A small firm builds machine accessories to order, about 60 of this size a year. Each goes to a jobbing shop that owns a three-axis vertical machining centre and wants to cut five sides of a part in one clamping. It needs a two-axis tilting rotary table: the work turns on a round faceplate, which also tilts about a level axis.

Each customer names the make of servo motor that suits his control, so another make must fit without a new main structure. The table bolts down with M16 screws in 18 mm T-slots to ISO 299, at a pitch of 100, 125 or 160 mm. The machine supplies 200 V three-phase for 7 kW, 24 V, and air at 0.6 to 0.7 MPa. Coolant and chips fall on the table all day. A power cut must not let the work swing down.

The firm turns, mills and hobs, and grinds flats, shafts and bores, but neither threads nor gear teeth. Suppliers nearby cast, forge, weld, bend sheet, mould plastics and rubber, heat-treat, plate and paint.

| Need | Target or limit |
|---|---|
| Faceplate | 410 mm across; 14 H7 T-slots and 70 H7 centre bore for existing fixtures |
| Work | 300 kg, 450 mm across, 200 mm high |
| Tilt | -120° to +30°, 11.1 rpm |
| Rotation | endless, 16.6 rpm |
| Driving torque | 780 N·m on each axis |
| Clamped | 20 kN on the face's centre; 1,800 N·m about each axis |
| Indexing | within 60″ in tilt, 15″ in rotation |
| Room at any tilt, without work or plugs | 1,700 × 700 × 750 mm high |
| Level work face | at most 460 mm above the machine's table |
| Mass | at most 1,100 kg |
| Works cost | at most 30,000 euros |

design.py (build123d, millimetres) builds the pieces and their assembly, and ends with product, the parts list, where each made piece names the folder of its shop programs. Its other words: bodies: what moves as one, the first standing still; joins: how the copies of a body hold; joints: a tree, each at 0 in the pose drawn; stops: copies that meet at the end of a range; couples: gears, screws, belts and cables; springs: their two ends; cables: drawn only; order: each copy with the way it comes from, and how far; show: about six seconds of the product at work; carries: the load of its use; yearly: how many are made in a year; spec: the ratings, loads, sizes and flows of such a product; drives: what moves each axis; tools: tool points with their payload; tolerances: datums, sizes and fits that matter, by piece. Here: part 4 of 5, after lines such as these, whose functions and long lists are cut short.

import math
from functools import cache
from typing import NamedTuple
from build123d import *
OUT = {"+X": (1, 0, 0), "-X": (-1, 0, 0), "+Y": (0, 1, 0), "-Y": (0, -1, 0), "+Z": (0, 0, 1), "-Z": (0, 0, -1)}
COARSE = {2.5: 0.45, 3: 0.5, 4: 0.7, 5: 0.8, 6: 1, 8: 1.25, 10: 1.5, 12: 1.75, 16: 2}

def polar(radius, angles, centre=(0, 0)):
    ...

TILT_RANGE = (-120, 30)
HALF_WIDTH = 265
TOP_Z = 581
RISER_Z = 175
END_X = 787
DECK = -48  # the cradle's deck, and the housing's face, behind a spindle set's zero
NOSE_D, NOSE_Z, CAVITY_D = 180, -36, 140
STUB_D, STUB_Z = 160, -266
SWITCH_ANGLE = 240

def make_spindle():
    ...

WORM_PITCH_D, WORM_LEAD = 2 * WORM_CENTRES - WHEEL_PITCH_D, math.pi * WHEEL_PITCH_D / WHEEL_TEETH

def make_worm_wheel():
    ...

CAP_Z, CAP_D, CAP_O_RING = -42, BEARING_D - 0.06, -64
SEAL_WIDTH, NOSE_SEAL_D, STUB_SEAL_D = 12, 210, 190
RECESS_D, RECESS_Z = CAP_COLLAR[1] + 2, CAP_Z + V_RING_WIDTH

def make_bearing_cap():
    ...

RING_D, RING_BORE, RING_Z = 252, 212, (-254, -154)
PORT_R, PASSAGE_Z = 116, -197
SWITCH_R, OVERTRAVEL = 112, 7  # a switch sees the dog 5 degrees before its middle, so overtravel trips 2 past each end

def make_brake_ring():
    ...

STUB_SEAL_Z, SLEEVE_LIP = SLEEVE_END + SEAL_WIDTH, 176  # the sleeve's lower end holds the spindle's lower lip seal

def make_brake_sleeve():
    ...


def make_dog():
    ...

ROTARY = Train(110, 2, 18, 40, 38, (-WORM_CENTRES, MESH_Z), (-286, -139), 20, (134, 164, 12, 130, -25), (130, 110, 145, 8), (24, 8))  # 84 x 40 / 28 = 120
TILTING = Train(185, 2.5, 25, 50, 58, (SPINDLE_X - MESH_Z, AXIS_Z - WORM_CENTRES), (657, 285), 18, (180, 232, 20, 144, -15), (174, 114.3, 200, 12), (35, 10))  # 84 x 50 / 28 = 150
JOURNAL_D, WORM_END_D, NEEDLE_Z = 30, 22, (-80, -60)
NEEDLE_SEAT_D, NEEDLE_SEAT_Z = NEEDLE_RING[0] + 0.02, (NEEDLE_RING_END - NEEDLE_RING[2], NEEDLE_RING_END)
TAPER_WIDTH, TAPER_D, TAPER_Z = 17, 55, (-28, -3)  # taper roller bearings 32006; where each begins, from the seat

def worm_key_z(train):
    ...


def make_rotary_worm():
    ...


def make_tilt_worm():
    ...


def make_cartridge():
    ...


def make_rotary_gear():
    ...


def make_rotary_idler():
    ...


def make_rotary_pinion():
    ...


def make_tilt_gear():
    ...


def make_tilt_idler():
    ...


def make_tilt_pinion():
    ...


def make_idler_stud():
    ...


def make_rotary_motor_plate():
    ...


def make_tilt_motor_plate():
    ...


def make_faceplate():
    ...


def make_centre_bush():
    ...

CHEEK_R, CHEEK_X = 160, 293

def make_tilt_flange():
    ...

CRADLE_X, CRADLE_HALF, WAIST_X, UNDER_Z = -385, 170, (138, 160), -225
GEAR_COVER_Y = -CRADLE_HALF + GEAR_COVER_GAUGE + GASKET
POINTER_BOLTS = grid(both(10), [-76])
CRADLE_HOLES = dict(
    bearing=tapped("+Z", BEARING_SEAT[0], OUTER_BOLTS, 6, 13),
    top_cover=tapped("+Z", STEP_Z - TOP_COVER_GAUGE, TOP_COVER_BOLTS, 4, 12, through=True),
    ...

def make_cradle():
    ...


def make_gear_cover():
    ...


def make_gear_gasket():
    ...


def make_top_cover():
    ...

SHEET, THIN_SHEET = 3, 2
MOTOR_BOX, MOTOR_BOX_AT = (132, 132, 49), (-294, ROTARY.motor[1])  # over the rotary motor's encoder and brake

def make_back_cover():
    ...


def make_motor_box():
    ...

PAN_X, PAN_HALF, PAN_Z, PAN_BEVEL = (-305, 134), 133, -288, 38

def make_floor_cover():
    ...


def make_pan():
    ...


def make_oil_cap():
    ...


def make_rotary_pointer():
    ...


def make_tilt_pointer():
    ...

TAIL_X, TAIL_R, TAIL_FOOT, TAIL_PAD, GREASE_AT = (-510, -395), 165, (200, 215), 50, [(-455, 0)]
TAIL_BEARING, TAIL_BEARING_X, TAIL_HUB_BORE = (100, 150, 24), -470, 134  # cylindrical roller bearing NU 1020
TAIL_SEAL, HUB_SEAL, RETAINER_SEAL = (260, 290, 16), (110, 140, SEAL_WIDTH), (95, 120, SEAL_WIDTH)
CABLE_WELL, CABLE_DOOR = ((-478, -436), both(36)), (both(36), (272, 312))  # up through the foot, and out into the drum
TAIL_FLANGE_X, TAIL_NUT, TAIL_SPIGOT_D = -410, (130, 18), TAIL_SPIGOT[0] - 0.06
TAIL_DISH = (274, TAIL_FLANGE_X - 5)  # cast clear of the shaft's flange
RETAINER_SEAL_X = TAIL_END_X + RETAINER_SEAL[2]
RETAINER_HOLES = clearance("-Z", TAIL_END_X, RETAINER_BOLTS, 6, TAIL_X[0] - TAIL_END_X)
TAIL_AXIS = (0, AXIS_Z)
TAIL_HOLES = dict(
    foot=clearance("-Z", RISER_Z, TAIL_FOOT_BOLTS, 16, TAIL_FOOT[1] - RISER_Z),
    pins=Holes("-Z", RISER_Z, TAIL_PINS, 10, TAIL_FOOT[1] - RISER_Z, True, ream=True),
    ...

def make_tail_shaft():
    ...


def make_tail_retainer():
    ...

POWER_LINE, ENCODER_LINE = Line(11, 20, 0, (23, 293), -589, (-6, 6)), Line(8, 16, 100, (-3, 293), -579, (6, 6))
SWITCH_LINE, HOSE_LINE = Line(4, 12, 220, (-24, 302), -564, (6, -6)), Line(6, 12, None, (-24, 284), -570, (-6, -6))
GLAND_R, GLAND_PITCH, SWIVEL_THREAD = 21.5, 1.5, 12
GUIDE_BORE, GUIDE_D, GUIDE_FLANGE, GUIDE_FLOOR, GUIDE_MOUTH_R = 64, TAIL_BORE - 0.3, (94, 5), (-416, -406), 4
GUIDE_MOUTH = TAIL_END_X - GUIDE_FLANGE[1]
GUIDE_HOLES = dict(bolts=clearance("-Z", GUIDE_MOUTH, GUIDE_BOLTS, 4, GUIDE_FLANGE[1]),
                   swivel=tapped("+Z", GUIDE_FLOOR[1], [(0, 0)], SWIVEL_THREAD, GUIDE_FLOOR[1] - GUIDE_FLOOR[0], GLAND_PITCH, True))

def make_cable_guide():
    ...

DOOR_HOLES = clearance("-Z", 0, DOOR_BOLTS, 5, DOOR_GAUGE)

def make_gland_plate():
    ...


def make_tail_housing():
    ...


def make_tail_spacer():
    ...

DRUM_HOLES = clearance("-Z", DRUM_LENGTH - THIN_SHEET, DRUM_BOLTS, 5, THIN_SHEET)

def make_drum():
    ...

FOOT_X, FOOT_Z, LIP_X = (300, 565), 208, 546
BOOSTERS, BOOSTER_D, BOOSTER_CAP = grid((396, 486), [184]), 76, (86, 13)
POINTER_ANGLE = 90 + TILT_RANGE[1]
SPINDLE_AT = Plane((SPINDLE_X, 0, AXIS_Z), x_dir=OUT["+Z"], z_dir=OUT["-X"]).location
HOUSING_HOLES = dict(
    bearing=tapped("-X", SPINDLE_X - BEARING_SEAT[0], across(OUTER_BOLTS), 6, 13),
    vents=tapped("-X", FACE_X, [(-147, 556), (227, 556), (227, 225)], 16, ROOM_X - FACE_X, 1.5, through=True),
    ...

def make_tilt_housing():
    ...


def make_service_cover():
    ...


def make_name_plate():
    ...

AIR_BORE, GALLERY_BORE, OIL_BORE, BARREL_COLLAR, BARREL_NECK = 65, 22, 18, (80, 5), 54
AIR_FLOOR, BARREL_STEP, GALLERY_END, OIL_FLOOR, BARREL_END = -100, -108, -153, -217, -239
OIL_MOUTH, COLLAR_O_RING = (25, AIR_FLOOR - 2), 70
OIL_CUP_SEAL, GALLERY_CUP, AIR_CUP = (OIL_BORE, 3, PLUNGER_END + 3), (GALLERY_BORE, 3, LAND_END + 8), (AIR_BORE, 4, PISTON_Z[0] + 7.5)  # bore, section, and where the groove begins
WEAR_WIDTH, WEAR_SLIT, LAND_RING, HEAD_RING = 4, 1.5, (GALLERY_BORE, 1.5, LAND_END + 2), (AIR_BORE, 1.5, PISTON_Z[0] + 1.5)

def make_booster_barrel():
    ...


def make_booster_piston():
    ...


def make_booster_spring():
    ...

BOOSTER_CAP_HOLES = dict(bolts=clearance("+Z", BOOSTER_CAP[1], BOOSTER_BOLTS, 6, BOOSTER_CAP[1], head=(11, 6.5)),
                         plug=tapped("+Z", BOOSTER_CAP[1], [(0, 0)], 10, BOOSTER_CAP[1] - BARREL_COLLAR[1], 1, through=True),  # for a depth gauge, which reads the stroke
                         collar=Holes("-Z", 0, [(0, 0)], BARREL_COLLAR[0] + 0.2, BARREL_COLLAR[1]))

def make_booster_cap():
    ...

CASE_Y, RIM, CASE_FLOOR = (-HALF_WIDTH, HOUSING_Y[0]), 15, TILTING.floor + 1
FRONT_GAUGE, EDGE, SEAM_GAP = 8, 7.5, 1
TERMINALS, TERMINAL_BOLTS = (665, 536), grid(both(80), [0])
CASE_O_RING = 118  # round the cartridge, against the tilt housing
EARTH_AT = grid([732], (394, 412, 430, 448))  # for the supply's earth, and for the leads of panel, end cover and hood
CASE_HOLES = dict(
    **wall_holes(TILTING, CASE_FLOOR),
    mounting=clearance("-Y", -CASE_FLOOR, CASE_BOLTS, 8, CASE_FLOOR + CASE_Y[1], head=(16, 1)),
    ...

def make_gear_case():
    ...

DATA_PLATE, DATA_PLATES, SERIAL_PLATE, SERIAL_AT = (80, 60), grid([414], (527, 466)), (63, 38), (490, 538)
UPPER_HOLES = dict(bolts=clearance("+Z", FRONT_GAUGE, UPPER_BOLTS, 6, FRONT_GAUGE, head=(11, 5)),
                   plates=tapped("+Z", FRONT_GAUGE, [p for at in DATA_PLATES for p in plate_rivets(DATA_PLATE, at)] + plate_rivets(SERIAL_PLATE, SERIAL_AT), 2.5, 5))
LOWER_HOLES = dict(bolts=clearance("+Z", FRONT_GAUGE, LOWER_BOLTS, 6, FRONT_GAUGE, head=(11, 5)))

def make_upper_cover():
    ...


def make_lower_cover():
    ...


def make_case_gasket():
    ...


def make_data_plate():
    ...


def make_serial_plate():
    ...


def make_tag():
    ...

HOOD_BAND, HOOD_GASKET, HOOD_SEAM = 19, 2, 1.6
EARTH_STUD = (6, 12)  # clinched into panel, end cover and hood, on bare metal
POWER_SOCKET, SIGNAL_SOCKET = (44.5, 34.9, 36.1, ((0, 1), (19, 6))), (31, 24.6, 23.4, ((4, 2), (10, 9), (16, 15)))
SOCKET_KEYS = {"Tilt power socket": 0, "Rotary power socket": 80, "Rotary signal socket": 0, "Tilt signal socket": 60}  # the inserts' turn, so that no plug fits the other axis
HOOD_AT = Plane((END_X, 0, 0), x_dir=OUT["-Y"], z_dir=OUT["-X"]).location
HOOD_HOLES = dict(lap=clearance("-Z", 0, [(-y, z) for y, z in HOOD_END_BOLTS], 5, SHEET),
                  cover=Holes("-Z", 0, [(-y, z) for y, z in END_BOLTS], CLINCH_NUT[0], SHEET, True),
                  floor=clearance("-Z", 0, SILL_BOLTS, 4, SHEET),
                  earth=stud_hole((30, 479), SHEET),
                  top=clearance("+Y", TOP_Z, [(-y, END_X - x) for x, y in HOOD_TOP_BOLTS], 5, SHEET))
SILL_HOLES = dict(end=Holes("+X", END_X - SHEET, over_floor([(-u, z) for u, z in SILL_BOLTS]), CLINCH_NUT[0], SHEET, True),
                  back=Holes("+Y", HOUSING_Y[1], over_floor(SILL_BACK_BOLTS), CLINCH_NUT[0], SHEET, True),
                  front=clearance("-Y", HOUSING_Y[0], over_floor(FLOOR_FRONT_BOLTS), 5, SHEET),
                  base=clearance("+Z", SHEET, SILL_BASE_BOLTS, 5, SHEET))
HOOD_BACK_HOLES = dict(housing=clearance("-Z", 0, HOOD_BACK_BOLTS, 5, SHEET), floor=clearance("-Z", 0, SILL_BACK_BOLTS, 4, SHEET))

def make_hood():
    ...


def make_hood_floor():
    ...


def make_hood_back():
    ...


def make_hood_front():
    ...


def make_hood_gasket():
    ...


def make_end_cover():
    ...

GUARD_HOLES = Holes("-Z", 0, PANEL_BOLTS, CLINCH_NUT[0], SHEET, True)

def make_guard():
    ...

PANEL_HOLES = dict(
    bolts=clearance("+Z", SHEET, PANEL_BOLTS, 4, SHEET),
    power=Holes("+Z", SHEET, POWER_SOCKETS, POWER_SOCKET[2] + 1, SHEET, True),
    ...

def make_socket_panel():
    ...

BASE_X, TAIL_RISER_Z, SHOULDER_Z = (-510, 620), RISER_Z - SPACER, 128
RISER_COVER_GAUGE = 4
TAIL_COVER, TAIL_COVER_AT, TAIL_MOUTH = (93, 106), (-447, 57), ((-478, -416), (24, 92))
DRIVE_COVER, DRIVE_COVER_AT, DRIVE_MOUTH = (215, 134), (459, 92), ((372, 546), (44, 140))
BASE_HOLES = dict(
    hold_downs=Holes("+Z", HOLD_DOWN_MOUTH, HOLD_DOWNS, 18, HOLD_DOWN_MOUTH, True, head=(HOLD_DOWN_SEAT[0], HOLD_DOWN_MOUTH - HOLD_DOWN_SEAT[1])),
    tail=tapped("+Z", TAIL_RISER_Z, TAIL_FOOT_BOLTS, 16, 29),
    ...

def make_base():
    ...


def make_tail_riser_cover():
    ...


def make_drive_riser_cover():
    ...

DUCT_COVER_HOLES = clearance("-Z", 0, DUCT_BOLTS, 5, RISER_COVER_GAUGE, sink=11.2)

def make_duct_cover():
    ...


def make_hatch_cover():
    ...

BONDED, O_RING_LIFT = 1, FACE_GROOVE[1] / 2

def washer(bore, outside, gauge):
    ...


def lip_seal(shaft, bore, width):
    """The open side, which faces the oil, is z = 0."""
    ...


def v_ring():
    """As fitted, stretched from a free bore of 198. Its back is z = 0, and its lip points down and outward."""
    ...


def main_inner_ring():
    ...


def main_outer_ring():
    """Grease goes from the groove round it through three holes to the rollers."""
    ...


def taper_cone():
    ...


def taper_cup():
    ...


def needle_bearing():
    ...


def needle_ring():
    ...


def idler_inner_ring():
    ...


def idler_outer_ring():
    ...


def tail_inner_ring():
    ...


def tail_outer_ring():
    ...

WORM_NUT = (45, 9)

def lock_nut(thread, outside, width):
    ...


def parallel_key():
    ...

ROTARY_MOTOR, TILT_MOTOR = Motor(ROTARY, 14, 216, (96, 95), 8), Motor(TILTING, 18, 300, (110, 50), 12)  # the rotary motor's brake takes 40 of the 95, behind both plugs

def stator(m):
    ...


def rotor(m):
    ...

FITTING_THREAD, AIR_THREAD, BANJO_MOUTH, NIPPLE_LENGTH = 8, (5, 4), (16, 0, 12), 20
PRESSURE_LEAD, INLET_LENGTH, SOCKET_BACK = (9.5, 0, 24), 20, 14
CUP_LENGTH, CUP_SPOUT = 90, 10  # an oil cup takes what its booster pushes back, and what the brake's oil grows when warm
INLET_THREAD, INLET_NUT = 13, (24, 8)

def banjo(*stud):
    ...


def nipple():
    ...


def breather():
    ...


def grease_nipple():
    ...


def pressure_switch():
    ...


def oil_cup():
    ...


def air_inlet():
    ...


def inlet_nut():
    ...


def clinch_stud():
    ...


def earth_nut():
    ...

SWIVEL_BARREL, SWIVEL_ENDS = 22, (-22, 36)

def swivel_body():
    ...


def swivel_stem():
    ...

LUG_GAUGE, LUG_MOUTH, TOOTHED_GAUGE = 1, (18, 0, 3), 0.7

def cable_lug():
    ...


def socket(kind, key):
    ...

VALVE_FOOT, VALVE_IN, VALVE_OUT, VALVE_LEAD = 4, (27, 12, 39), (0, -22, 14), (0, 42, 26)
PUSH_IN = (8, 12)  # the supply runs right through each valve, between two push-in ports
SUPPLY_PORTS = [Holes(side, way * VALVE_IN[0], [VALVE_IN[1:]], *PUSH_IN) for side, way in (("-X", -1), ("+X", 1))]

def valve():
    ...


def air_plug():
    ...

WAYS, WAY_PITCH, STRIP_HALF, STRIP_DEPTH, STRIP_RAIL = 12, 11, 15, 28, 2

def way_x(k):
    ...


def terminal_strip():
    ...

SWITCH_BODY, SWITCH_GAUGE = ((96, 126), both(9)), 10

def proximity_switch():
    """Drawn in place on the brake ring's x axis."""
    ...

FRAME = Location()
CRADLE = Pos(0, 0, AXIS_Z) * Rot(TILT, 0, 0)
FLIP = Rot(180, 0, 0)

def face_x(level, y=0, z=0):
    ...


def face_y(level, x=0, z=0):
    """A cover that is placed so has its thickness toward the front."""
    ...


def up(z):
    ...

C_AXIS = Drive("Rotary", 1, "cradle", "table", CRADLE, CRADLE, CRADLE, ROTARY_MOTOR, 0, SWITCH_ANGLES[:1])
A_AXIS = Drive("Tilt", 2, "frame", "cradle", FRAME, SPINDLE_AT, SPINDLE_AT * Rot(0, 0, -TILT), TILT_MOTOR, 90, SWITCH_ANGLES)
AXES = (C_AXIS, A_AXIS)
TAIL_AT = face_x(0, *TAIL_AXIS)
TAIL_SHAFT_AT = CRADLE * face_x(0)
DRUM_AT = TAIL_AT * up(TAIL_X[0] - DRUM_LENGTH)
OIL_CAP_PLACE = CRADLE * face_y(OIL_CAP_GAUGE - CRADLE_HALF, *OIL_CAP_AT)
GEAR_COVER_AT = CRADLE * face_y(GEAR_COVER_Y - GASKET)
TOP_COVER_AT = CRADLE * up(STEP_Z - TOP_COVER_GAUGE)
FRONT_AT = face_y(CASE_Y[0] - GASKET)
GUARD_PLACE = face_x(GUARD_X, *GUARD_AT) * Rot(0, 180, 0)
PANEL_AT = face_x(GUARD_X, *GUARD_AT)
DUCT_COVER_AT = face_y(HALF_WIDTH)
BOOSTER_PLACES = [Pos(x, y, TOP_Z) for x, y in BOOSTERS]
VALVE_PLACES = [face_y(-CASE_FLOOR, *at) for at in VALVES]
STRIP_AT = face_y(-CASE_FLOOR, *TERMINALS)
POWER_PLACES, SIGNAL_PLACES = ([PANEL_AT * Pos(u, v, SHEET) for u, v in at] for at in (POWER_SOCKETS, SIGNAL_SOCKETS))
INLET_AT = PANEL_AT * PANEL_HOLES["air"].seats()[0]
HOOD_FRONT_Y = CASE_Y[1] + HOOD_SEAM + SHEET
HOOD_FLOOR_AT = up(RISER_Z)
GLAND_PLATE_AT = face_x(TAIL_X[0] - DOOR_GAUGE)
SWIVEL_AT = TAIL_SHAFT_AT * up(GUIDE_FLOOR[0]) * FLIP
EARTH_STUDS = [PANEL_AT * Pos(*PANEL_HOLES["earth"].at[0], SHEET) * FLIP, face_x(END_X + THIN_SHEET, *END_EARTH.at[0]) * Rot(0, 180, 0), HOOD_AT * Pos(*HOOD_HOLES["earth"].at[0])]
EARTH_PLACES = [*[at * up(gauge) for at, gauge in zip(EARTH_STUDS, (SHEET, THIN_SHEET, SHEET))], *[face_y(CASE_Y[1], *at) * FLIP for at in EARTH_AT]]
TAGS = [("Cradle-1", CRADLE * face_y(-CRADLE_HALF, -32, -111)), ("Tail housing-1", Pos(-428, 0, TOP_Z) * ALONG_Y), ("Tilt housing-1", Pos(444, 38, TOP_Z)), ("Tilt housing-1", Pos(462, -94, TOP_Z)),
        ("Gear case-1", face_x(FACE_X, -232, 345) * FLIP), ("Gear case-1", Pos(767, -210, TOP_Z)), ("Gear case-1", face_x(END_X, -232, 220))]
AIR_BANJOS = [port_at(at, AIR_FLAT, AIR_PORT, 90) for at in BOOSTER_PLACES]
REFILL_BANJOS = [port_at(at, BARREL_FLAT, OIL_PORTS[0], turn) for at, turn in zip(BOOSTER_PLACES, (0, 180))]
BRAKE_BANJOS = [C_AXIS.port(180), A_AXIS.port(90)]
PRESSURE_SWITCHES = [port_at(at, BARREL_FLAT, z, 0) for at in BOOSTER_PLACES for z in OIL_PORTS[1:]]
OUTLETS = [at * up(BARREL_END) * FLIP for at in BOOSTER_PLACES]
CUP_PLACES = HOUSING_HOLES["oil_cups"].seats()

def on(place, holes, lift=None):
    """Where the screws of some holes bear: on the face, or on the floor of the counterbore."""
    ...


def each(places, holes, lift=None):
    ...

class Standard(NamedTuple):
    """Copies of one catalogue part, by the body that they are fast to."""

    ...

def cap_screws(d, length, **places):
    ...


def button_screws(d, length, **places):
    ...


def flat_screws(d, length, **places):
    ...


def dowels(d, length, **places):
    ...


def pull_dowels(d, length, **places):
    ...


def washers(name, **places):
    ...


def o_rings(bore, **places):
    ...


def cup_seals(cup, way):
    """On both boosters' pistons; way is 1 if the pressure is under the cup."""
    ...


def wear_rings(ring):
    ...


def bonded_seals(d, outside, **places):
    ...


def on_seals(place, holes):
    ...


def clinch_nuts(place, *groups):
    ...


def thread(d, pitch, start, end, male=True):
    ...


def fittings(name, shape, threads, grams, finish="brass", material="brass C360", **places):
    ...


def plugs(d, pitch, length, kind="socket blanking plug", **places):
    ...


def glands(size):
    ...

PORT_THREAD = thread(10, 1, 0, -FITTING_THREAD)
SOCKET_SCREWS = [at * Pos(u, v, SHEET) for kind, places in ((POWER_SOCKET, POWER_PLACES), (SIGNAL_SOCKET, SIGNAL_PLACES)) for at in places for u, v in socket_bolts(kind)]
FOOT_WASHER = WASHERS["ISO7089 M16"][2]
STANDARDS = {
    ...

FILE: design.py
    "Oil plug": plugs(10, 1, 8, "DIN 906 taper plug", cradle=on(CRADLE, CRADLE_HOLES["filler"]) + on(CRADLE, CRADLE_HOLES["gear_drain"]),
                      frame=on(FRAME, CASE_HOLES["filler"]) + on(FRAME, CASE_HOLES["drain"]) + on(FRAME, HOUSING_HOLES["filler"])),
    "Bath vent": plugs(10, 1, 8, "oil-tight membrane vent plug", cradle=on(CRADLE, CRADLE_HOLES["bath_vent"]), frame=on(FRAME, CASE_HOLES["bath_vent"])),
    "Lock plug": plugs(10, 1.5, 8, cradle=on(CRADLE, CRADLE_HOLES["lock"])),
    "Top plug": plugs(10, 1, 6, frame=on(FRAME, HOUSING_HOLES["top_plugs"]) + on(FRAME, CASE_HOLES["top_plug"]) + each(BOOSTER_PLACES, BOOSTER_CAP_HOLES["plug"])),
    "Small plug": plugs(12, 1.75, 8, cradle=on(CRADLE, CRADLE_HOLES["step_plugs"]) + on(CRADLE, CRADLE_HOLES["deck_plugs"]), frame=on(FRAME, TAIL_HOLES["pad_plug"])),
    "Large plug": plugs(16, 1.5, 8, cradle=[at for name in ("ear_plug", "side_plug", "front_vent", "back_vent") for at in on(CRADLE, CRADLE_HOLES[name], -0.3)], frame=on(FRAME, HOUSING_HOLES["vents"])),
    "Pointer screw": button_screws(4, 8, cradle=on(CRADLE, CRADLE_HOLES["pointer"], SHEET), frame=on(FRAME, HOUSING_HOLES["pointer"], SHEET)),
    "Housing dowel": pull_dowels(12, 50, frame=on(FRAME, HOUSING_HOLES["foot_pins"], -50)),
    "Housing washer": washers("ISO7089 M16", frame=on(FRAME, BASE_HOLES["housing"], FOOT_Z - RISER_Z)),
    "Housing screw": cap_screws(16, 60, frame=on(FRAME, BASE_HOLES["housing"], FOOT_Z - RISER_Z + FOOT_WASHER)),
    "Tail washer": washers("ISO7089 M16", frame=on(FRAME, BASE_HOLES["tail"], TAIL_FOOT[1] - TAIL_RISER_Z)),
    "Tail screw": cap_screws(16, 80, frame=on(FRAME, BASE_HOLES["tail"], TAIL_FOOT[1] - TAIL_RISER_Z + FOOT_WASHER)),
    "Tail dowel": pull_dowels(10, 70, frame=on(FRAME, BASE_HOLES["tail_pins"], TAIL_FOOT[1] - TAIL_RISER_Z - 70))._replace(travel=400),
    "Grease nipple": fittings("DIN 3405 flush grease nipple M10 x 1", grease_nipple, PORT_THREAD, 6, frame=on(FRAME, TAIL_HOLES["grease"]) + on(FRAME, HOUSING_HOLES["grease"])),
    "Retainer screw": cap_screws(6, 35, frame=on(TAIL_AT, RETAINER_HOLES)),
    "Power gland": glands(POWER_LINE.gland),
    "Encoder gland": glands(ENCODER_LINE.gland),
    "Small gland": glands(SWITCH_LINE.gland),
    "Guide screw": button_screws(4, 12, cradle=on(TAIL_SHAFT_AT, GUIDE_HOLES["bolts"])),
    "Gland plate screw": cap_screws(5, 16, frame=on(GLAND_PLATE_AT, DOOR_HOLES)),
    "Drum screw": button_screws(5, 12, frame=on(DRUM_AT, DRUM_HOLES)),
    "Case dowel": dowels(8, 20, frame=on(FRAME, HOUSING_HOLES["case_pins"], -10)),
    "Case O-ring": o_rings(CASE_O_RING, frame=[face_y(CASE_Y[1] - O_RING_LIFT, *TILTING.worm) * FLIP]),
    "Case screw seal": bonded_seals(8, 14, frame=on(FRAME, CASE_HOLES["mounting"])),
    "Case screw": cap_screws(8, 35, frame=on_seals(FRAME, CASE_HOLES["mounting"])),
    "Plunger cup": cup_seals(OIL_CUP_SEAL, 1),
    "Gallery cup": cup_seals(GALLERY_CUP, 1),
    "Piston cup": cup_seals(AIR_CUP, -1),
    "Land guide ring": wear_rings(LAND_RING),
    "Head guide ring": wear_rings(HEAD_RING),
    "Collar O-ring": o_rings(COLLAR_O_RING, frame=[at * up(BARREL_COLLAR[1] + O_RING_LIFT) for at in BOOSTER_PLACES]),
    "Booster screw": cap_screws(6, 20, frame=each(BOOSTER_PLACES, BOOSTER_CAP_HOLES["bolts"])),
    "Air banjo": fittings("banjo fitting M5 for 6 mm tube", lambda: banjo(*AIR_THREAD), thread(AIR_THREAD[0], COARSE[AIR_THREAD[0]], 0, -AIR_THREAD[1]), 20, frame=AIR_BANJOS),
    "Refill banjo": fittings("banjo fitting M10 x 1 for 6 mm tube", banjo, PORT_THREAD, 35, frame=REFILL_BANJOS),
    "Booster outlet": fittings("straight fitting M10 x 1 for 6 mm hose, 25 MPa", nipple, PORT_THREAD, 20, "zinc steel", "steel C45", frame=OUTLETS),
    "Pressure switch": fittings("pressure switch M10 x 1, 0.2 to 10 MPa, 24 V 0.1 A", pressure_switch, PORT_THREAD, 45, "zinc steel", "steel C45", frame=PRESSURE_SWITCHES),
    "Oil cup": fittings("vented oil cup M22 x 1.5, 19 ml", oil_cup, thread(22, 1.5, 0, -14), 75, frame=CUP_PLACES)._replace(travel=CUP_LENGTH + 5),
    "Breather": fittings("sintered exhaust silencer M10 x 1", breather, PORT_THREAD, 6, frame=on(FRAME, CASE_HOLES["breather"])),
    "Air inlet": fittings("bulkhead fitting Rc1/4 to 8 mm tube, M16 x 1", air_inlet, thread(16, 1, 0, -INLET_THREAD), 45, frame=[INLET_AT]),
    "Inlet nut": Standard({"bought": "ISO4035 M16x1"}, inlet_nut, 25, {"frame": [INLET_AT * up(-SHEET) * FLIP]}),
    "Earth stud": Standard({"bought": "STUD M{}x{}".format(*EARTH_STUD)}, clinch_stud, 20, {"frame": EARTH_STUDS}),
    "Earth washer": Standard({"bought": "DIN 6798 A toothed washer M6", "finish": "zinc steel", "material": "spring steel", "grams": 0.3}, lambda: washer(6.4, 11, TOOTHED_GAUGE), 15, {"frame": EARTH_PLACES}),
    "Earth lug": Standard({"bought": "DIN 46234 cable lug 6-6", "finish": "zinc steel", "material": "copper", "grams": 2}, cable_lug, 15, {"frame": [at * up(TOOTHED_GAUGE) for at in EARTH_PLACES]}),
    "Earth nut": Standard({"bought": "ISO4032 M6"}, earth_nut, 15, {"frame": [at * up(TOOTHED_GAUGE + LUG_GAUGE) for at in EARTH_PLACES[:len(EARTH_STUDS)]]}),
    "Earth screw": cap_screws(6, 10, frame=[at * up(TOOTHED_GAUGE + LUG_GAUGE) for at in EARTH_PLACES[len(EARTH_STUDS):]]),
    "Air plug": Standard({"bought": "push-in blanking plug for 8 mm tube ports", "finish": "black plastic", "material": "PBT-GF30", "grams": 2}, air_plug, 15, {"frame": on(VALVE_PLACES[0], SUPPLY_PORTS[0])}),
    "Valve screw": cap_screws(4, 12, frame=on(FRAME, CASE_HOLES["fittings"], VALVE_FOOT)[:4]),
    "Strip screw": cap_screws(4, 10, frame=on(FRAME, CASE_HOLES["fittings"], STRIP_RAIL)[4:]),
    "Front cover screw": button_screws(6, 16, frame=on(FRONT_AT, UPPER_HOLES["bolts"]) + on(FRONT_AT, LOWER_HOLES["bolts"])),
    "Data plate screw": button_screws(2.5, 5, frame=on(FRONT_AT, UPPER_HOLES["plates"], 1)),
    "Name plate screw": button_screws(3, 6, frame=on(FRAME, HOUSING_HOLES["name_plate"], THIN_SHEET)),
    "Service cover screw": button_screws(5, 10, frame=on(FRAME, HOUSING_HOLES["service"], SHEET)),
    "Hood screw": button_screws(5, 10, frame=on(FRAME, HOUSING_HOLES["hood_top"], SHEET) + on(FRAME, HOUSING_HOLES["hood_back"], SHEET) + on(FRAME, CASE_HOLES["hood"], SHEET)),
    "Hood nut": clinch_nuts(HOOD_AT, HOOD_HOLES["cover"]),
    "Hood front screw": button_screws(5, 12, frame=on(FRAME, CASE_HOLES["hood_front"], HOOD_SEAM + SHEET)),
    "Sill screw": button_screws(5, 10, frame=on(FRAME, BASE_HOLES["hood_floor"], SHEET) + on(FRAME, CASE_HOLES["hood_floor"], SHEET)),
    "Hood floor nut": clinch_nuts(HOOD_FLOOR_AT, SILL_HOLES["end"], SILL_HOLES["back"]),
    "Hood floor screw": button_screws(4, 10, frame=on(HOOD_AT, HOOD_HOLES["floor"]) + on(face_y(HALF_WIDTH), HOOD_BACK_HOLES["floor"])),
    "Guard nut": clinch_nuts(GUARD_PLACE, GUARD_HOLES),
    "End cover screw": button_screws(4, 8, frame=on(HOOD_AT, HOOD_HOLES["cover"], THIN_SHEET)),
    "Socket screw": button_screws(3, 6, frame=SOCKET_SCREWS),
    "Panel screw": button_screws(4, 10, frame=on(PANEL_AT, PANEL_HOLES["bolts"])),
    "Riser cover screw": button_screws(6, 12, frame=on(FRAME, BASE_HOLES["front_covers"], RISER_COVER_GAUGE) + on(FRAME, BASE_HOLES["back_covers"], RISER_COVER_GAUGE)),
    "Duct cover screw": flat_screws(5, 12, frame=on(DUCT_COVER_AT, DUCT_COVER_HOLES)),
    "Hatch screw": button_screws(6, 12, frame=on(FRAME, BASE_HOLES["hatch"], SHEET)),
}


def fitted(name):
    return [(at, STANDARDS[name].shape()) for places in STANDARDS[name].places.values() for at in places]


if __name__ == "__main__":
    assembly = Compound(children=[
        FRAME * make_base(),  # Base-1
        *[face_y(y, *TAIL_COVER_AT) * make_tail_riser_cover() for y in (RISER_COVER_GAUGE - HALF_WIDTH, HALF_WIDTH)],  # Tail riser cover
        *[face_y(y, *DRIVE_COVER_AT) * make_drive_riser_cover() for y in (RISER_COVER_GAUGE - HALF_WIDTH, HALF_WIDTH)],  # Drive riser cover
        DUCT_COVER_AT * make_duct_cover(),  # Duct cover-1
        face_x(BASE_X[1]) * make_hatch_cover(),  # Hatch cover-1
        up(TAIL_RISER_Z) * make_tail_spacer(),  # Tail spacer-1
        FRAME * make_tail_housing(),  # Tail housing-1
        TAIL_SHAFT_AT * make_tail_shaft(),  # Tail shaft-1
        TAIL_AT * up(TAIL_X[1]) * FLIP * lip_seal(*TAIL_SEAL),  # Tail seal-1
        TAIL_AT * up(TAIL_DISH[1] - 1) * FLIP * lip_seal(*HUB_SEAL),  # Hub seal-1
        TAIL_AT * up(RETAINER_SEAL_X) * FLIP * lip_seal(*RETAINER_SEAL),  # Retainer seal-1
        TAIL_AT * up(TAIL_BEARING_X - TAIL_BEARING[2]) * tail_inner_ring(),  # Tail bearing inner ring-1
        TAIL_AT * up(TAIL_BEARING_X - TAIL_BEARING[2]) * tail_outer_ring(),  # Tail bearing outer ring-1
        TAIL_SHAFT_AT * up(TAIL_BEARING_X - TAIL_BEARING[2]) * FLIP * lock_nut(TAIL_BEARING[0], *TAIL_NUT),  # Tail nut-1
        TAIL_AT * make_tail_retainer(),  # Tail retainer-1
        TAIL_SHAFT_AT * make_cable_guide(),  # Cable guide-1
        SWIVEL_AT * swivel_body(),  # Swivel body-1
        SWIVEL_AT * swivel_stem(),  # Swivel stem-1
        GLAND_PLATE_AT * make_gland_plate(),  # Gland plate-1
        DRUM_AT * make_drum(),  # Drum-1
        FRAME * make_tilt_housing(),  # Tilt housing-1
        face_y(HALF_WIDTH) * make_service_cover(),  # Service cover-1
        up(TOP_Z) * make_name_plate(),  # Name plate-1
        SPINDLE_AT * Rot(0, 0, 90 - POINTER_ANGLE) * Pos(CHEEK_R + 20, 0, DECK) * Rot(0, 0, 90) * make_tilt_pointer(),  # Tilt pointer-1
        *[at * make_booster_barrel() for at in BOOSTER_PLACES],  # Booster barrel
        *[at * make_booster_piston() for at in BOOSTER_PLACES],  # Booster piston
        *[at * up(AIR_FLOOR) * make_booster_spring() for at in BOOSTER_PLACES],  # Booster spring
        *[at * make_booster_cap() for at in BOOSTER_PLACES],  # Booster cap
        FRAME * make_gear_case(),  # Gear case-1
        face_y(CASE_Y[0]) * make_case_gasket(),  # Case gasket-1
        FRONT_AT * make_upper_cover(),  # Upper cover-1
        FRONT_AT * make_lower_cover(),  # Lower cover-1
        *[FRONT_AT * Pos(x, z, FRONT_GAUGE) * make_data_plate() for x, z in DATA_PLATES],  # Data plate
        FRONT_AT * Pos(*SERIAL_AT, FRONT_GAUGE) * make_serial_plate(),  # Serial plate-1
        *[at * make_tag() for casting, at in TAGS],  # Tag
        *[at * valve() for at in VALVE_PLACES],  # Solenoid valve
        STRIP_AT * terminal_strip(),  # Terminal strip-1
        HOOD_AT * make_hood(),  # Hood-1
        HOOD_FLOOR_AT * make_hood_floor(),  # Hood floor-1
        face_y(HOOD_FRONT_Y) * make_hood_front(),  # Hood front-1
        face_y(CASE_Y[1] + (HOOD_SEAM + HOOD_GASKET) / 2) * make_hood_gasket(),  # Hood gasket-1
        face_y(HALF_WIDTH) * make_hood_back(),  # Hood back-1
        face_x(END_X) * make_end_cover(),  # End cover-1
        GUARD_PLACE * make_guard(),  # Guard-1
        PANEL_AT * make_socket_panel(),  # Socket panel-1
        POWER_PLACES[0] * socket(POWER_SOCKET, SOCKET_KEYS["Tilt power socket"]),  # Tilt power socket-1
        POWER_PLACES[1] * socket(POWER_SOCKET, SOCKET_KEYS["Rotary power socket"]),  # Rotary power socket-1
        SIGNAL_PLACES[0] * socket(SIGNAL_SOCKET, SOCKET_KEYS["Rotary signal socket"]),  # Rotary signal socket-1
        SIGNAL_PLACES[1] * socket(SIGNAL_SOCKET, SOCKET_KEYS["Tilt signal socket"]),  # Tilt signal socket-1
        A_AXIS.turning * make_tilt_flange(),  # Tilt flange-1
        CRADLE * make_cradle(),  # Cradle-1
        CRADLE * face_y(GEAR_COVER_Y) * make_gear_gasket(),  # Gear gasket-1
        GEAR_COVER_AT * make_gear_cover(),  # Gear cover-1
        TOP_COVER_AT * make_top_cover(),  # Top cover-1
        CRADLE * face_y(CRADLE_HALF + SHEET) * make_back_cover(),  # Back cover-1
        CRADLE * face_y(CRADLE_HALF + SHEET + MOTOR_BOX[2], *MOTOR_BOX_AT) * make_motor_box(),  # Motor box-1
        CRADLE * up(UNDER_Z - SHEET) * make_floor_cover(),  # Floor cover-1
        CRADLE * up(PAN_Z) * make_pan(),  # Pan-1
        OIL_CAP_PLACE * make_oil_cap(),  # Oil cap-1
        CRADLE * face_y(-CRADLE_HALF, 0, POINTER_BOLTS[0][1]) * make_rotary_pointer(),  # Rotary pointer-1
        CRADLE * make_faceplate(),  # Faceplate-1
        CRADLE * make_centre_bush(),  # Centre bush-1
        *[a.turning * make_spindle() for a in AXES],  # Spindle
        *[a.turning * make_worm_wheel() for a in AXES],  # Worm wheel
        *[a.turning * main_inner_ring() for a in AXES],  # Main bearing inner ring
        *[a.fixed * main_outer_ring() for a in AXES],  # Main bearing outer ring
        *[a.fixed * make_bearing_cap() for a in AXES],  # Bearing cap
        *[a.fixed * up(CAP_Z - SEAL_WIDTH) * lip_seal(NOSE_D, NOSE_SEAL_D, SEAL_WIDTH) for a in AXES],  # Nose seal
        *[a.turning * up(RECESS_Z) * v_ring() for a in AXES],  # V-ring
        *[a.fixed * make_brake_ring() for a in AXES],  # Brake ring
        *[a.fixed * make_brake_sleeve() for a in AXES],  # Brake sleeve
        *[a.fixed * up(STUB_SEAL_Z) * FLIP * lip_seal(STUB_D, STUB_SEAL_D, SEAL_WIDTH) for a in AXES],  # Stub seal

        *[a.dog() * make_dog() for a in AXES],  # Dog
        *[at * proximity_switch() for a in AXES for at in a.switch_places()],  # Proximity switch
        C_AXIS.worm() * make_rotary_worm(),  # Rotary worm-1
        A_AXIS.worm() * make_tilt_worm(),  # Tilt worm-1
        *[a.worm() * needle_bearing() for a in AXES],  # Needle bearing
        *[a.worm(NEEDLE_SEAT_Z[0]) * needle_ring() for a in AXES],  # Needle ring
        *[a.cartridge() * make_cartridge() for a in AXES],  # Cartridge
        *[at * taper_cone() for a in AXES for at in a.tapers()],  # Worm bearing cone
        *[at * taper_cup() for a in AXES for at in a.tapers()],  # Worm bearing cup
        *[a.worm(a.train.seat + TAPER_Z[1] + TAPER_WIDTH) * lock_nut(JOURNAL_D, *WORM_NUT) for a in AXES],  # Worm nut
        *[a.worm(worm_key_z(a.train)) * parallel_key() for a in AXES],  # Key
        C_AXIS.worm(ROTARY.teeth_z[0]) * make_rotary_gear(),  # Rotary gear-1
        A_AXIS.worm(TILTING.teeth_z[0]) * make_tilt_gear(),  # Tilt gear-1
        *[a.stud() * make_idler_stud() for a in AXES],  # Idler stud
        *[at * idler_inner_ring() for a in AXES for at in a.idler_bearings()],  # Idler bearing inner ring
        *[at * idler_outer_ring() for a in AXES for at in a.idler_bearings()],  # Idler bearing outer ring
        C_AXIS.idler() * make_rotary_idler(),  # Rotary idler-1
        A_AXIS.idler() * make_tilt_idler(),  # Tilt idler-1
        C_AXIS.rotor(ROTARY.teeth_z[0]) * make_rotary_pinion(),  # Rotary pinion-1
        A_AXIS.rotor(TILTING.teeth_z[0]) * make_tilt_pinion(),  # Tilt pinion-1
        C_AXIS.flange() * make_rotary_motor_plate(),  # Rotary motor plate-1
        A_AXIS.flange() * make_tilt_motor_plate(),  # Tilt motor plate-1
        C_AXIS.flange() * stator(ROTARY_MOTOR),  # Rotary motor-1
        A_AXIS.flange() * stator(TILT_MOTOR),  # Tilt motor-1
        C_AXIS.rotor(ROTARY.flange_z) * rotor(ROTARY_MOTOR),  # Rotary rotor-1
        A_AXIS.rotor(TILTING.flange_z) * rotor(TILT_MOTOR),  # Tilt rotor-1
        *[at * part for at, part in fitted("Wheel screw")],  # Wheel screw
        *[at * part for at, part in fitted("Wheel dowel")],  # Wheel dowel
        *[at * part for at, part in fitted("Bearing screw")],  # Bearing screw
        *[at * part for at, part in fitted("Cap screw seal")],  # Cap screw seal
        *[at * part for at, part in fitted("Cap screw")],  # Cap screw
        *[at * part for at, part in fitted("Cap O-ring")],  # Cap O-ring
        *[at * part for at, part in fitted("Sleeve O-ring")],  # Sleeve O-ring
        *[at * part for at, part in fitted("Sleeve screw")],  # Sleeve screw
        *[at * part for at, part in fitted("Sleeve dowel")],  # Sleeve dowel
        *[at * part for at, part in fitted("Ring O-ring")],  # Ring O-ring
        *[at * part for at, part in fitted("Ring plug")],  # Ring plug
        *[at * part for at, part in fitted("Bleed plug")],  # Bleed plug
        *[at * part for at, part in fitted("Ring screw")],  # Ring screw
        *[at * part for at, part in fitted("Dog screw")],  # Dog screw
        *[at * part for at, part in fitted("Switch screw")],  # Switch screw
        *[at * part for at, part in fitted("Brake banjo")],  # Brake banjo
        *[at * part for at, part in fitted("Nose dowel")],  # Nose dowel
        *[at * part for at, part in fitted("Nose screw")],  # Nose screw
        *[at * part for at, part in fitted("Jack screw")],  # Jack screw
        *[at * part for at, part in fitted("Clamp screw")],  # Clamp screw
        *[at * part for at, part in fitted("Gear washer")],  # Gear washer
        *[at * part for at, part in fitted("Gear screw")],  # Gear screw
        *[at * part for at, part in fitted("Idler spacer")],  # Idler spacer
        *[at * part for at, part in fitted("Idler washer")],  # Idler washer
        *[at * part for at, part in fitted("Idler screw")],  # Idler screw
        *[at * part for at, part in fitted("Rotary motor screw")],  # Rotary motor screw
        *[at * part for at, part in fitted("Tilt motor screw")],  # Tilt motor screw
        *[at * part for at, part in fitted("Rotary pilot O-ring")],  # Rotary pilot O-ring
        *[at * part for at, part in fitted("Tilt pilot O-ring")],  # Tilt pilot O-ring
        *[at * part for at, part in fitted("Plate O-ring")],  # Plate O-ring
        *[at * part for at, part in fitted("Plate screw seal")],  # Plate screw seal
        *[at * part for at, part in fitted("Rotary plate screw")],  # Rotary plate screw
        *[at * part for at, part in fitted("Tilt plate screw")],  # Tilt plate screw
        *[at * part for at, part in fitted("Rotary pinion washer")],  # Rotary pinion washer
        *[at * part for at, part in fitted("Rotary pinion screw")],  # Rotary pinion screw
        *[at * part for at, part in fitted("Tilt pinion washer")],  # Tilt pinion washer
        *[at * part for at, part in fitted("Tilt pinion screw")],  # Tilt pinion screw
        *[at * part for at, part in fitted("Faceplate plug")],  # Faceplate plug
        *[at * part for at, part in fitted("Bush screw")],  # Bush screw
        *[at * part for at, part in fitted("Cheek dowel")],  # Cheek dowel
        *[at * part for at, part in fitted("Cheek screw")],  # Cheek screw
        *[at * part for at, part in fitted("Tail shaft screw")],  # Tail shaft screw
        *[at * part for at, part in fitted("Gear cover screw")],  # Gear cover screw
        *[at * part for at, part in fitted("Top cover screw")],  # Top cover screw
        *[at * part for at, part in fitted("Back cover screw")],  # Back cover screw
        *[at * part for at, part in fitted("Floor cover screw")],  # Floor cover screw
        *[at * part for at, part in fitted("Oil cap O-ring")],  # Oil cap O-ring
        *[at * part for at, part in fitted("Oil cap screw")],  # Oil cap screw
        *[at * part for at, part in fitted("Sight glass")],  # Sight glass
        *[at * part for at, part in fitted("Drain plug")],  # Drain plug
        *[at * part for at, part in fitted("Oil plug")],  # Oil plug
        *[at * part for at, part in fitted("Bath vent")],  # Bath vent
        *[at * part for at, part in fitted("Lock plug")],  # Lock plug
        *[at * part for at, part in fitted("Top plug")],  # Top plug
        *[at * part for at, part in fitted("Small plug")],  # Small plug
        *[at * part for at, part in fitted("Large plug")],  # Large plug
        *[at * part for at, part in fitted("Pointer screw")],  # Pointer screw
        *[at * part for at, part in fitted("Housing dowel")],  # Housing dowel
        *[at * part for at, part in fitted("Housing washer")],  # Housing washer
        *[at * part for at, part in fitted("Housing screw")],  # Housing screw
        *[at * part for at, part in fitted("Tail washer")],  # Tail washer
        *[at * part for at, part in fitted("Tail screw")],  # Tail screw
        *[at * part for at, part in fitted("Tail dowel")],  # Tail dowel
        *[at * part for at, part in fitted("Grease nipple")],  # Grease nipple
        *[at * part for at, part in fitted("Retainer screw")],  # Retainer screw
        *[at * part for at, part in fitted("Power gland")],  # Power gland
        *[at * part for at, part in fitted("Encoder gland")],  # Encoder gland
        *[at * part for at, part in fitted("Small gland")],  # Small gland
        *[at * part for at, part in fitted("Guide screw")],  # Guide screw
        *[at * part for at, part in fitted("Gland plate screw")],  # Gland plate screw
        *[at * part for at, part in fitted("Drum screw")],  # Drum screw
        *[at * part for at, part in fitted("Case dowel")],  # Case dowel
        *[at * part for at, part in fitted("Case O-ring")],  # Case O-ring
        *[at * part for at, part in fitted("Case screw seal")],  # Case screw seal
        *[at * part for at, part in fitted("Case screw")],  # Case screw
        *[at * part for at, part in fitted("Plunger cup")],  # Plunger cup
        *[at * part for at, part in fitted("Gallery cup")],  # Gallery cup
        *[at * part for at, part in fitted("Piston cup")],  # Piston cup
        *[at * part for at, part in fitted("Land guide ring")],  # Land guide ring
        *[at * part for at, part in fitted("Head guide ring")],  # Head guide ring
        *[at * part for at, part in fitted("Collar O-ring")],  # Collar O-ring
        *[at * part for at, part in fitted("Booster screw")],  # Booster screw
        *[at * part for at, part in fitted("Air banjo")],  # Air banjo
        *[at * part for at, part in fitted("Refill banjo")],  # Refill banjo
        *[at * part for at, part in fitted("Booster outlet")],  # Booster outlet
        *[at * part for at, part in fitted("Pressure switch")],  # Pressure switch
        *[at * part for at, part in fitted("Oil cup")],  # Oil cup
        *[at * part for at, part in fitted("Breather")],  # Breather
        *[at * part for at, part in fitted("Air inlet")],  # Air inlet
        *[at * part for at, part in fitted("Inlet nut")],  # Inlet nut
        *[at * part for at, part in fitted("Earth stud")],  # Earth stud
        *[at * part for at, part in fitted("Earth washer")],  # Earth washer
        *[at * part for at, part in fitted("Earth lug")],  # Earth lug
        *[at * part for at, part in fitted("Earth nut")],  # Earth nut
        *[at * part for at, part in fitted("Earth screw")],  # Earth screw
        *[at * part for at, part in fitted("Air plug")],  # Air plug
        *[at * part for at, part in fitted("Valve screw")],  # Valve screw
        *[at * part for at, part in fitted("Strip screw")],  # Strip screw
        *[at * part for at, part in fitted("Front cover screw")],  # Front cover screw
        *[at * part for at, part in fitted("Data plate screw")],  # Data plate screw
        *[at * part for at, part in fitted("Name plate screw")],  # Name plate screw
        *[at * part for at, part in fitted("Service cover screw")],  # Service cover screw
        *[at * part for at, part in fitted("Hood screw")],  # Hood screw
        *[at * part for at, part in fitted("Hood nut")],  # Hood nut
        *[at * part for at, part in fitted("Hood front screw")],  # Hood front screw
        *[at * part for at, part in fitted("Sill screw")],  # Sill screw
        *[at * part for at, part in fitted("Hood floor nut")],  # Hood floor nut
        *[at * part for at, part in fitted("Hood floor screw")],  # Hood floor screw
        *[at * part for at, part in fitted("Guard nut")],  # Guard nut
        *[at * part for at, part in fitted("End cover screw")],  # End cover screw
        *[at * part for at, part in fitted("Socket screw")],  # Socket screw
        *[at * part for at, part in fitted("Panel screw")],  # Panel screw
        *[at * part for at, part in fitted("Riser cover screw")],  # Riser cover screw
        *[at * part for at, part in fitted("Duct cover screw")],  # Duct cover screw
        *[at * part for at, part in fitted("Hatch screw")],  # Hatch screw
    ])


# ---------------------------------------------------------------- cables and hoses


def point(place, *at):
    return (place * Pos(*at)).position


def heading(place, side="+Z"):
    return [round(c, 6) for c in point(place, *OUT[side]) - place.position]


def run(body, radius, corners, offset=(0, 0, 0)):
    """Straight stretches from corner to corner, with bends between; an offset follows them as in a bundle."""
    corners, offset = [Vector(c) for c in corners], Vector(offset)
    ways = [(b - a).normalized() for a, b in zip(corners, corners[1:])]
    stations = [(corners[0] + offset, ways[0])]
    for corner, before, after in zip(corners[1:], ways, ways[1:]):
        angle = before.get_angle(after)
        reach = radius * math.tan(math.radians(angle / 2))
        stations.append((corner - before * reach + offset, before))
        offset = offset.rotate(Axis((0, 0, 0), before.cross(after)), angle)
        stations.append((corner + after * reach + offset, after))
    stations.append((corners[-1] + offset, ways[-1]))
    return [[body, [round(c, 2) for c in at], [round(c, 4) for c in way]] for at, way in stations]


def bend(d):
    return 3.3 * d


def cable(d, finish, *corners):
    return {"d": d, "finish": finish, "through": run("frame", bend(d), corners)}


POWER, ENCODER, LEAD, EARTH, AIR, OIL = "orange rubber", "green rubber", "grey rubber", "yellow plastic", "blue plastic", "black rubber"
LANE_Z, TUBE_Z, STRIP_Y, DROP_X = 484, (447, 458), -CASE_FLOOR - 16, 565  # across the hood, and through the case's window
WELL, DUCT_Y, DUCT_Z, BUNDLE_BEND = (571, 206), 226, 100, 46
RISER_X = sum(CABLE_WELL[0]) / 2 + 6
BUNDLE = [(RISER_X, 100, DUCT_Z), (RISER_X, DUCT_Y, DUCT_Z), (400, DUCT_Y, DUCT_Z), (480, WELL[1], DUCT_Z), (*WELL, DUCT_Z), (*WELL, RISER_Z + 20)]  # along the duct and up into the hood
LOOP, TWIST_X, FAN_X = (-125, (-100, 320)), -480, (-468, -440)  # the slack loop in the drum; in the guide the cables close round the hose
HOSE_X = -209


def from_strip(k):
    x = TERMINALS[0] + way_x(k)
    return [(x, STRIP_Y, TERMINALS[1] - STRIP_HALF), (x, STRIP_Y, LANE_Z)]


def lane_x(k):
    return from_strip(k)[0][0]


def behind(place, u=0, v=0):
    """A socket's back, and the way from it into the hood."""
    start = point(place, u, v, -SOCKET_BACK)
    return [start, (END_X - 10, start.Y, start.Z)]


def to_guide(line, in_hood, drop_z):
    """From the hood through the base, up the tail housing and round the loop in the drum, to the guide's mouth."""
    bundle = [[body, at, [-c for c in way]] for body, at, way in run("frame", BUNDLE_BEND, BUNDLE, (line.lane[0], 0, line.lane[1]))[::-1]]
    top, (x, y, z) = bundle[0][1], bundle[-1][1]
    [mouth] = [TAIL_AXIS] if line is HOSE_LINE else polar(close_r(line), [line.angle + sum(TILT_RANGE) / 2], TAIL_AXIS)
    loop = [(line.loop_x, *p) for p in (line.door, LOOP[1], (LOOP[0], mouth[1]), mouth)]
    tail = run("frame", bend(line.d), [(x, y, z), (x, line.door[0], z), (x, *line.door), *loop, (GUIDE_MOUTH, *mouth)])
    return run("frame", bend(line.d), [*in_hood, (*top[:2], drop_z), top]) + bundle[1:] + tail[1:]


def close_r(line):
    return (line.d + HOSE_LINE.d) / 2 + 2


def on_cradle(line, *corners):
    return run("cradle", bend(line.d), [point(CRADLE, *c) for c in corners])


def to_cradle(line, finish, in_hood, drop_z, turn_x, *in_cradle):
    """A cable of the rotary axis, of a kind made for torsion."""
    close, held = (polar(r, [line.angle])[0] for r in (close_r(line), GLAND_R))
    inside = on_cradle(line, (TWIST_X, *close), (FAN_X[0], *close), (FAN_X[1], *held), (turn_x, *held), *in_cradle)
    return {"d": line.d, "finish": finish, "through": to_guide(line, in_hood, drop_z) + inside}


def brake_hoses(in_hood, drop_z, *in_cradle):
    """To the swivel's stem, and on from its body."""
    body, stem = (GUIDE_FLOOR[0] - z for z in SWIVEL_ENDS)
    return [{"d": HOSE_LINE.d, "finish": OIL, "through": through}
            for through in (to_guide(HOSE_LINE, in_hood, drop_z) + [["swivel", [stem, *TAIL_AXIS], OUT["+X"]]], on_cradle(HOSE_LINE, (body, 0, 0), *in_cradle))]


def lug_mouth(k, beyond=0):
    return point(EARTH_PLACES[k], LUG_MOUTH[0] + beyond, 0, LUG_MOUTH[2] + TOOTHED_GAUGE)


def earth_lead(k, *corners):
    """To one of the earth screws on the gear case."""
    end = lug_mouth(len(EARTH_STUDS) + k)
    return cable(4, EARTH, *corners, (EARTH_X, end.Y, end.Z), end)


def rotary_plug(k):
    x, y, z = ROTARY_MOTOR.plugs[k]
    return ROTARY.motor[0], -ROTARY.flange_z - z, ROTARY.motor[1] + y


def tilt_plug(k, top):
    mouth = point(A_AXIS.flange(), *TILT_MOTOR.plugs[k])
    return [(mouth.X, mouth.Y, top), mouth]


def switch_lead(k, place):
    x, y, z = point(place, SWITCH_R, 0, SWITCH_GAUGE)
    return cable(4, LEAD, *from_strip(k), (lane_x(k), y, LANE_Z), (DROP_X, y, LANE_Z), (DROP_X, y, z), (x, y, z))


def pressure_lead(k, place, dodge):
    x, y, z = point(place, *PRESSURE_LEAD)
    past = [(x + 50, y + dodge, z), (x + 20, y, z)] if dodge else []
    return cable(4, LEAD, *from_strip(k), (lane_x(k), y + dodge, LANE_Z), (lane_x(k), y + dodge, z), *past, (x, y, z))


def valve_lead(k, place, v):
    start, end = point(STRIP_AT, way_x(k), v, STRIP_DEPTH), point(place, *VALVE_LEAD)
    return cable(4, LEAD, start, (start.X, CASE_Y[0] + 10, start.Z), (end.X, CASE_Y[0] + 10, end.Z), end)


def air_tube(k):
    start, end, x, z = point(VALVE_PLACES[k], *VALVE_OUT), point(AIR_BANJOS[k], *BANJO_MOUTH), lane_x(1 - k), TUBE_Z[k]
    level = (490, 517)[k]
    return cable(6, AIR, start, (start.X, start.Y, z), (x, start.Y, z), (x, 190 - 25 * k, z), (540, end.Y, level), (end.X, end.Y, level), end)


def refill_tube(k):
    start = point(CUP_PLACES[k], 0, 0, -CUP_LENGTH)
    return cable(6, "clear", start, (start.X, start.Y, start.Z - 6), point(REFILL_BANJOS[k], BANJO_MOUTH[0] + 28, 0, BANJO_MOUTH[2]), point(REFILL_BANJOS[k], *BANJO_MOUTH))


def outlet(k, z):
    mouth = point(OUTLETS[k], 0, 0, NIPPLE_LENGTH)
    return [mouth, (mouth.X, mouth.Y, z)]


HOME_X, HOME_Y = polar(SWITCH_R, [SWITCH_ANGLE])[0]
HOME_Z, BANJO_Z = RING_Z[0] - SWITCH_GAUGE - 15, RING_Z[0] - BANJO_MOUTH[2]
TILT_PORT = point(BRAKE_BANJOS[1], *BANJO_MOUTH)
AIR_JUMPER, AIR_RETURN, SUPPLY_PORT = [at.position for place in VALVE_PLACES for port in SUPPLY_PORTS for at in on(place, port, -PUSH_IN[1])][1:]  # the first port has the plug
INLET = point(INLET_AT, 0, 0, -INLET_LENGTH)
EARTH_PIN, EARTH_X = behind(POWER_PLACES[0], 0, -12)[0], 766
PANEL_EARTH = lug_mouth(0, 14)

# Supply, all from the machining centre's cabinet, which holds the fuses, through the sockets on the guard:
#   Rotary power socket, 6 of 7 contacts: 200 V three-phase from the rotary amplifier, limited to 21 A from rest and 13.5 A at full speed; 4 x 2.5 mm2 with earth and, in the hollows between them, a 24 V 0.8 A pair of 0.25 mm2 for the brake, to the rotary motor (13.5 A rated).
#   Tilt power socket, 6 of 7: 200 V three-phase from the tilt amplifier, limited to 18 A from rest and 11 A at full speed; 4 x 4 mm2 with earth and a 24 V 1.2 A pair for the brake, to the tilt motor (17 A rated).
#   Each signal socket, 15 of 26: 5 V 0.3 A and the serial line from its amplifier, by 6 cores and a screen to the encoder; 24 V 0.5 A from the control, by 8 cores to the terminal strip.
#   Those are plus, minus, an output for the valve, and inputs from two pressure switches, the home switch and, on the tilt axis, two overtravel switches.
#   The control lets an axis move only while its lower pressure switch says that the clamp is off.
#   Earth: the supply's lead has a screw of its own on the gear case, and so has the 4 mm2 lead from each stud of panel, end cover with guard, and hood; the cradle is earthed by the rotary motor's earth core, through the motor's flange.
#   Overtravel and the machine's stop button cut both amplifiers and the brakes' 24 V, so that both brakes drop. The machine's enclosure guards the swing.
#   Air at 0.6 to 0.7 MPa goes through both valves, where a plug ends it, to the boosters; oil at 6.4 to 7.7 MPa from each booster to its brake ring.
CABLES = [
    to_cradle(POWER_LINE, POWER, behind(POWER_PLACES[1]), 300, ROTARY.motor[0], (*rotary_plug(0)[:2], 0), rotary_plug(0)),
    to_cradle(ENCODER_LINE, ENCODER, [behind(SIGNAL_PLACES[0], 0, -5)[0], (765, 83, 363), (765, 83, 260), (765, 216, 260)], 260, ROTARY.motor[0] - 16, (*rotary_plug(1)[:2], 20), rotary_plug(1)),
    *brake_hoses([*outlet(0, 250), (530, 200, 250), (558, 250, 245)], 225, (-300, 0, 0), (HOSE_X, -15, -95), (HOSE_X, -15, BANJO_Z), (-165, 0, BANJO_Z), (-PORT_R - BANJO_MOUTH[0], 0, BANJO_Z)),
    to_cradle(SWITCH_LINE, LEAD, [*from_strip(7), (lane_x(7), 236, LANE_Z), (lane_x(7), 236, 360), (580, 225, 360), (572, 187, 330), (572, 187, 245)], 215,
              -305, (HOSE_X, -35, -85), (HOSE_X, -35, HOME_Z), (HOME_X, HOME_Y, HOME_Z), (HOME_X, HOME_Y, RING_Z[0] - SWITCH_GAUGE)),
    cable(13, POWER, behind(POWER_PLACES[0])[0], (790, 123, 406), (730, 110, 448), *tilt_plug(0, 448)),
    earth_lead(0, EARTH_PIN, (EARTH_X, EARTH_PIN.Y, EARTH_PIN.Z)),
    earth_lead(1, lug_mouth(0), PANEL_EARTH, (EARTH_X, PANEL_EARTH.Y, PANEL_EARTH.Z), (EARTH_X, PANEL_EARTH.Y, 462), (EARTH_X, 20, 462), (EARTH_X, -90, EARTH_AT[1][1])),
    earth_lead(2, lug_mouth(1), lug_mouth(1, 40), (EARTH_X, -130, EARTH_AT[2][1])),
    earth_lead(3, lug_mouth(2), lug_mouth(2, 25), (EARTH_X, -130, EARTH_AT[3][1])),
    cable(8, ENCODER, *behind(SIGNAL_PLACES[1], 0, -5), (730, 155, 402), *tilt_plug(1, 402)),
    cable(6, LEAD, *behind(SIGNAL_PLACES[0], 0, 6), (745, 20, 410), (lane_x(9), 0, LANE_Z), *from_strip(9)[::-1]),
    cable(6, LEAD, *behind(SIGNAL_PLACES[1], 0, 6), (lane_x(8), 190, LANE_Z), *from_strip(8)[::-1]),
    *[switch_lead(k, place) for k, place in enumerate(A_AXIS.switch_places())],
    *[pressure_lead(3 + k, place, dodge) for k, (place, dodge) in enumerate(zip(PRESSURE_SWITCHES[2:] + PRESSURE_SWITCHES[:2], (0, 0, 12, 12)))],
    *[valve_lead(k, place, v) for k, place, v in zip((1, 0), VALVE_PLACES, (14, 4))],
    cable(8, AIR, INLET, (760, INLET.Y, INLET.Z), (690, 50, TUBE_Z[1]), (690, SUPPLY_PORT.Y, TUBE_Z[1]), (610, SUPPLY_PORT.Y, SUPPLY_PORT.Z), SUPPLY_PORT),
    cable(8, AIR, AIR_RETURN, AIR_JUMPER),
    *[air_tube(k) for k in (0, 1)],
    *[refill_tube(k) for k in (0, 1)],
    cable(6, OIL, *outlet(1, TILT_PORT.Z), (TILT_PORT.X, BOOSTERS[1][1], TILT_PORT.Z), TILT_PORT),
]

# ---------------------------------------------------------------- bodies, joints and order of assembly


def numbered(name):
    """Body, copy and place for each copy of a catalogue part."""
    listed = [(body, at) for body, places in STANDARDS[name].places.items() for at in places]
    return [(body, f"{name}-{k}", at) for k, (body, at) in enumerate(listed, 1)]


def copies(name, body):
    return [copy for host, copy, at in numbered(name) if host == body]


def put(what, place, side, travel):
    return {"put": what if isinstance(what, list) else [what], "from": heading(place, side), "travel": travel}


def fit(body, *names, side="+Z", only=slice(None)):
    """Steps that bring catalogue parts in along their own axes."""
    steps = []
    for name in names:
        ways = {}
        for host, copy, at in numbered(name)[only]:
            if host == body:
                ways.setdefault(tuple(heading(at, side)), []).append(copy)
        steps += [{"put": same, "from": list(way), "travel": STANDARDS[name].travel} for way, same in ways.items()]
    return steps


def unit(name, first, steps, place, side, travel):
    """Built aside on its first piece, then brought in as one."""
    return [{"group": name, "steps": [{"put": first if isinstance(first, list) else [first]}, *steps]}, put("@" + name, place, side, travel)]


def earth_stud(k):
    return [*fit("frame", "Earth stud", side="-Z", only=slice(k, k + 1)), *fit("frame", "Earth washer", "Earth lug", "Earth nut", only=slice(k, k + 1))]


def pair(a, name, k):
    return f"{name}-{2 * a.copy - 1 + k}"


def switches(a):
    return [f"Proximity switch-{k}" for k in range(a.copy, a.copy + len(a.switches))]


def spindle_steps(a):
    n, here, front = a.copy, a.fixed, a.cartridge()
    tapers = [[pair(a, "Worm bearing cone", k), pair(a, "Worm bearing cup", k)] for k in (0, 1)]
    cartridge = unit(a.body("cartridge"), f"{a.name} worm-1", [
        put(f"Needle ring-{n}", front, "-Z", 35), put(tapers[0], front, "+Z", 100), put(f"Cartridge-{n}", front, "+Z", 100), put(tapers[1], front, "+Z", 80), put(f"Worm nut-{n}", front, "+Z", 60), put(f"Key-{n}", a.worm(), "+X", 15)], front, "+Z", 0)
    screwed_in = [[c * length for c in heading(front)] for length in (9 * WORM_LEAD, a.train.seat + 110)]
    cartridge[1] = {"put": cartridge[1]["put"], "path": screwed_in, "lead": WORM_LEAD, "at": list(front.position)}
    return [
        put(f"Needle bearing-{n}", front, "+Z", a.train.seat + 160),
        put([f"Main bearing inner ring-{n}", f"Main bearing outer ring-{n}"], here, "+Z", 280),
        *unit(a.body("spindle"), f"Spindle-{n}", [put(f"Worm wheel-{n}", here, "-Z", 160), *fit(a.output, "Wheel screw", "Wheel dowel")], here, "-Z", 260),
        *fit(a.output, "Bearing screw"),
        *unit(a.body("cap"), f"Bearing cap-{n}", [put(f"Nose seal-{n}", here, "+Z", 20), *fit(a.host, "Cap O-ring")], here, "+Z", 250),
        *fit(a.host, "Cap screw seal", "Cap screw"),
        {"group": a.body("sleeve"), "steps": [{"put": [f"Brake sleeve-{n}"]}, put(f"Stub seal-{n}", here, "-Z", 20), *fit(a.host, "Sleeve O-ring")]},
        *unit(a.body("brake"), f"Brake ring-{n}", [put("@" + a.body("sleeve"), here, "+Z", 110), *fit(a.host, "Sleeve screw", "Sleeve dowel", "Ring plug", "Bleed plug", "Ring O-ring")], here, "-Z", 150),
        *fit(a.host, "Ring screw"),
        put(switches(a), here, "-Z", 50), *fit(a.host, "Switch screw"),
        put(f"Dog-{n}", here, "-Z", 40), *fit(a.output, "Dog screw", "Nose dowel"),
        *cartridge, *fit(a.host, "Jack screw", "Clamp screw")]
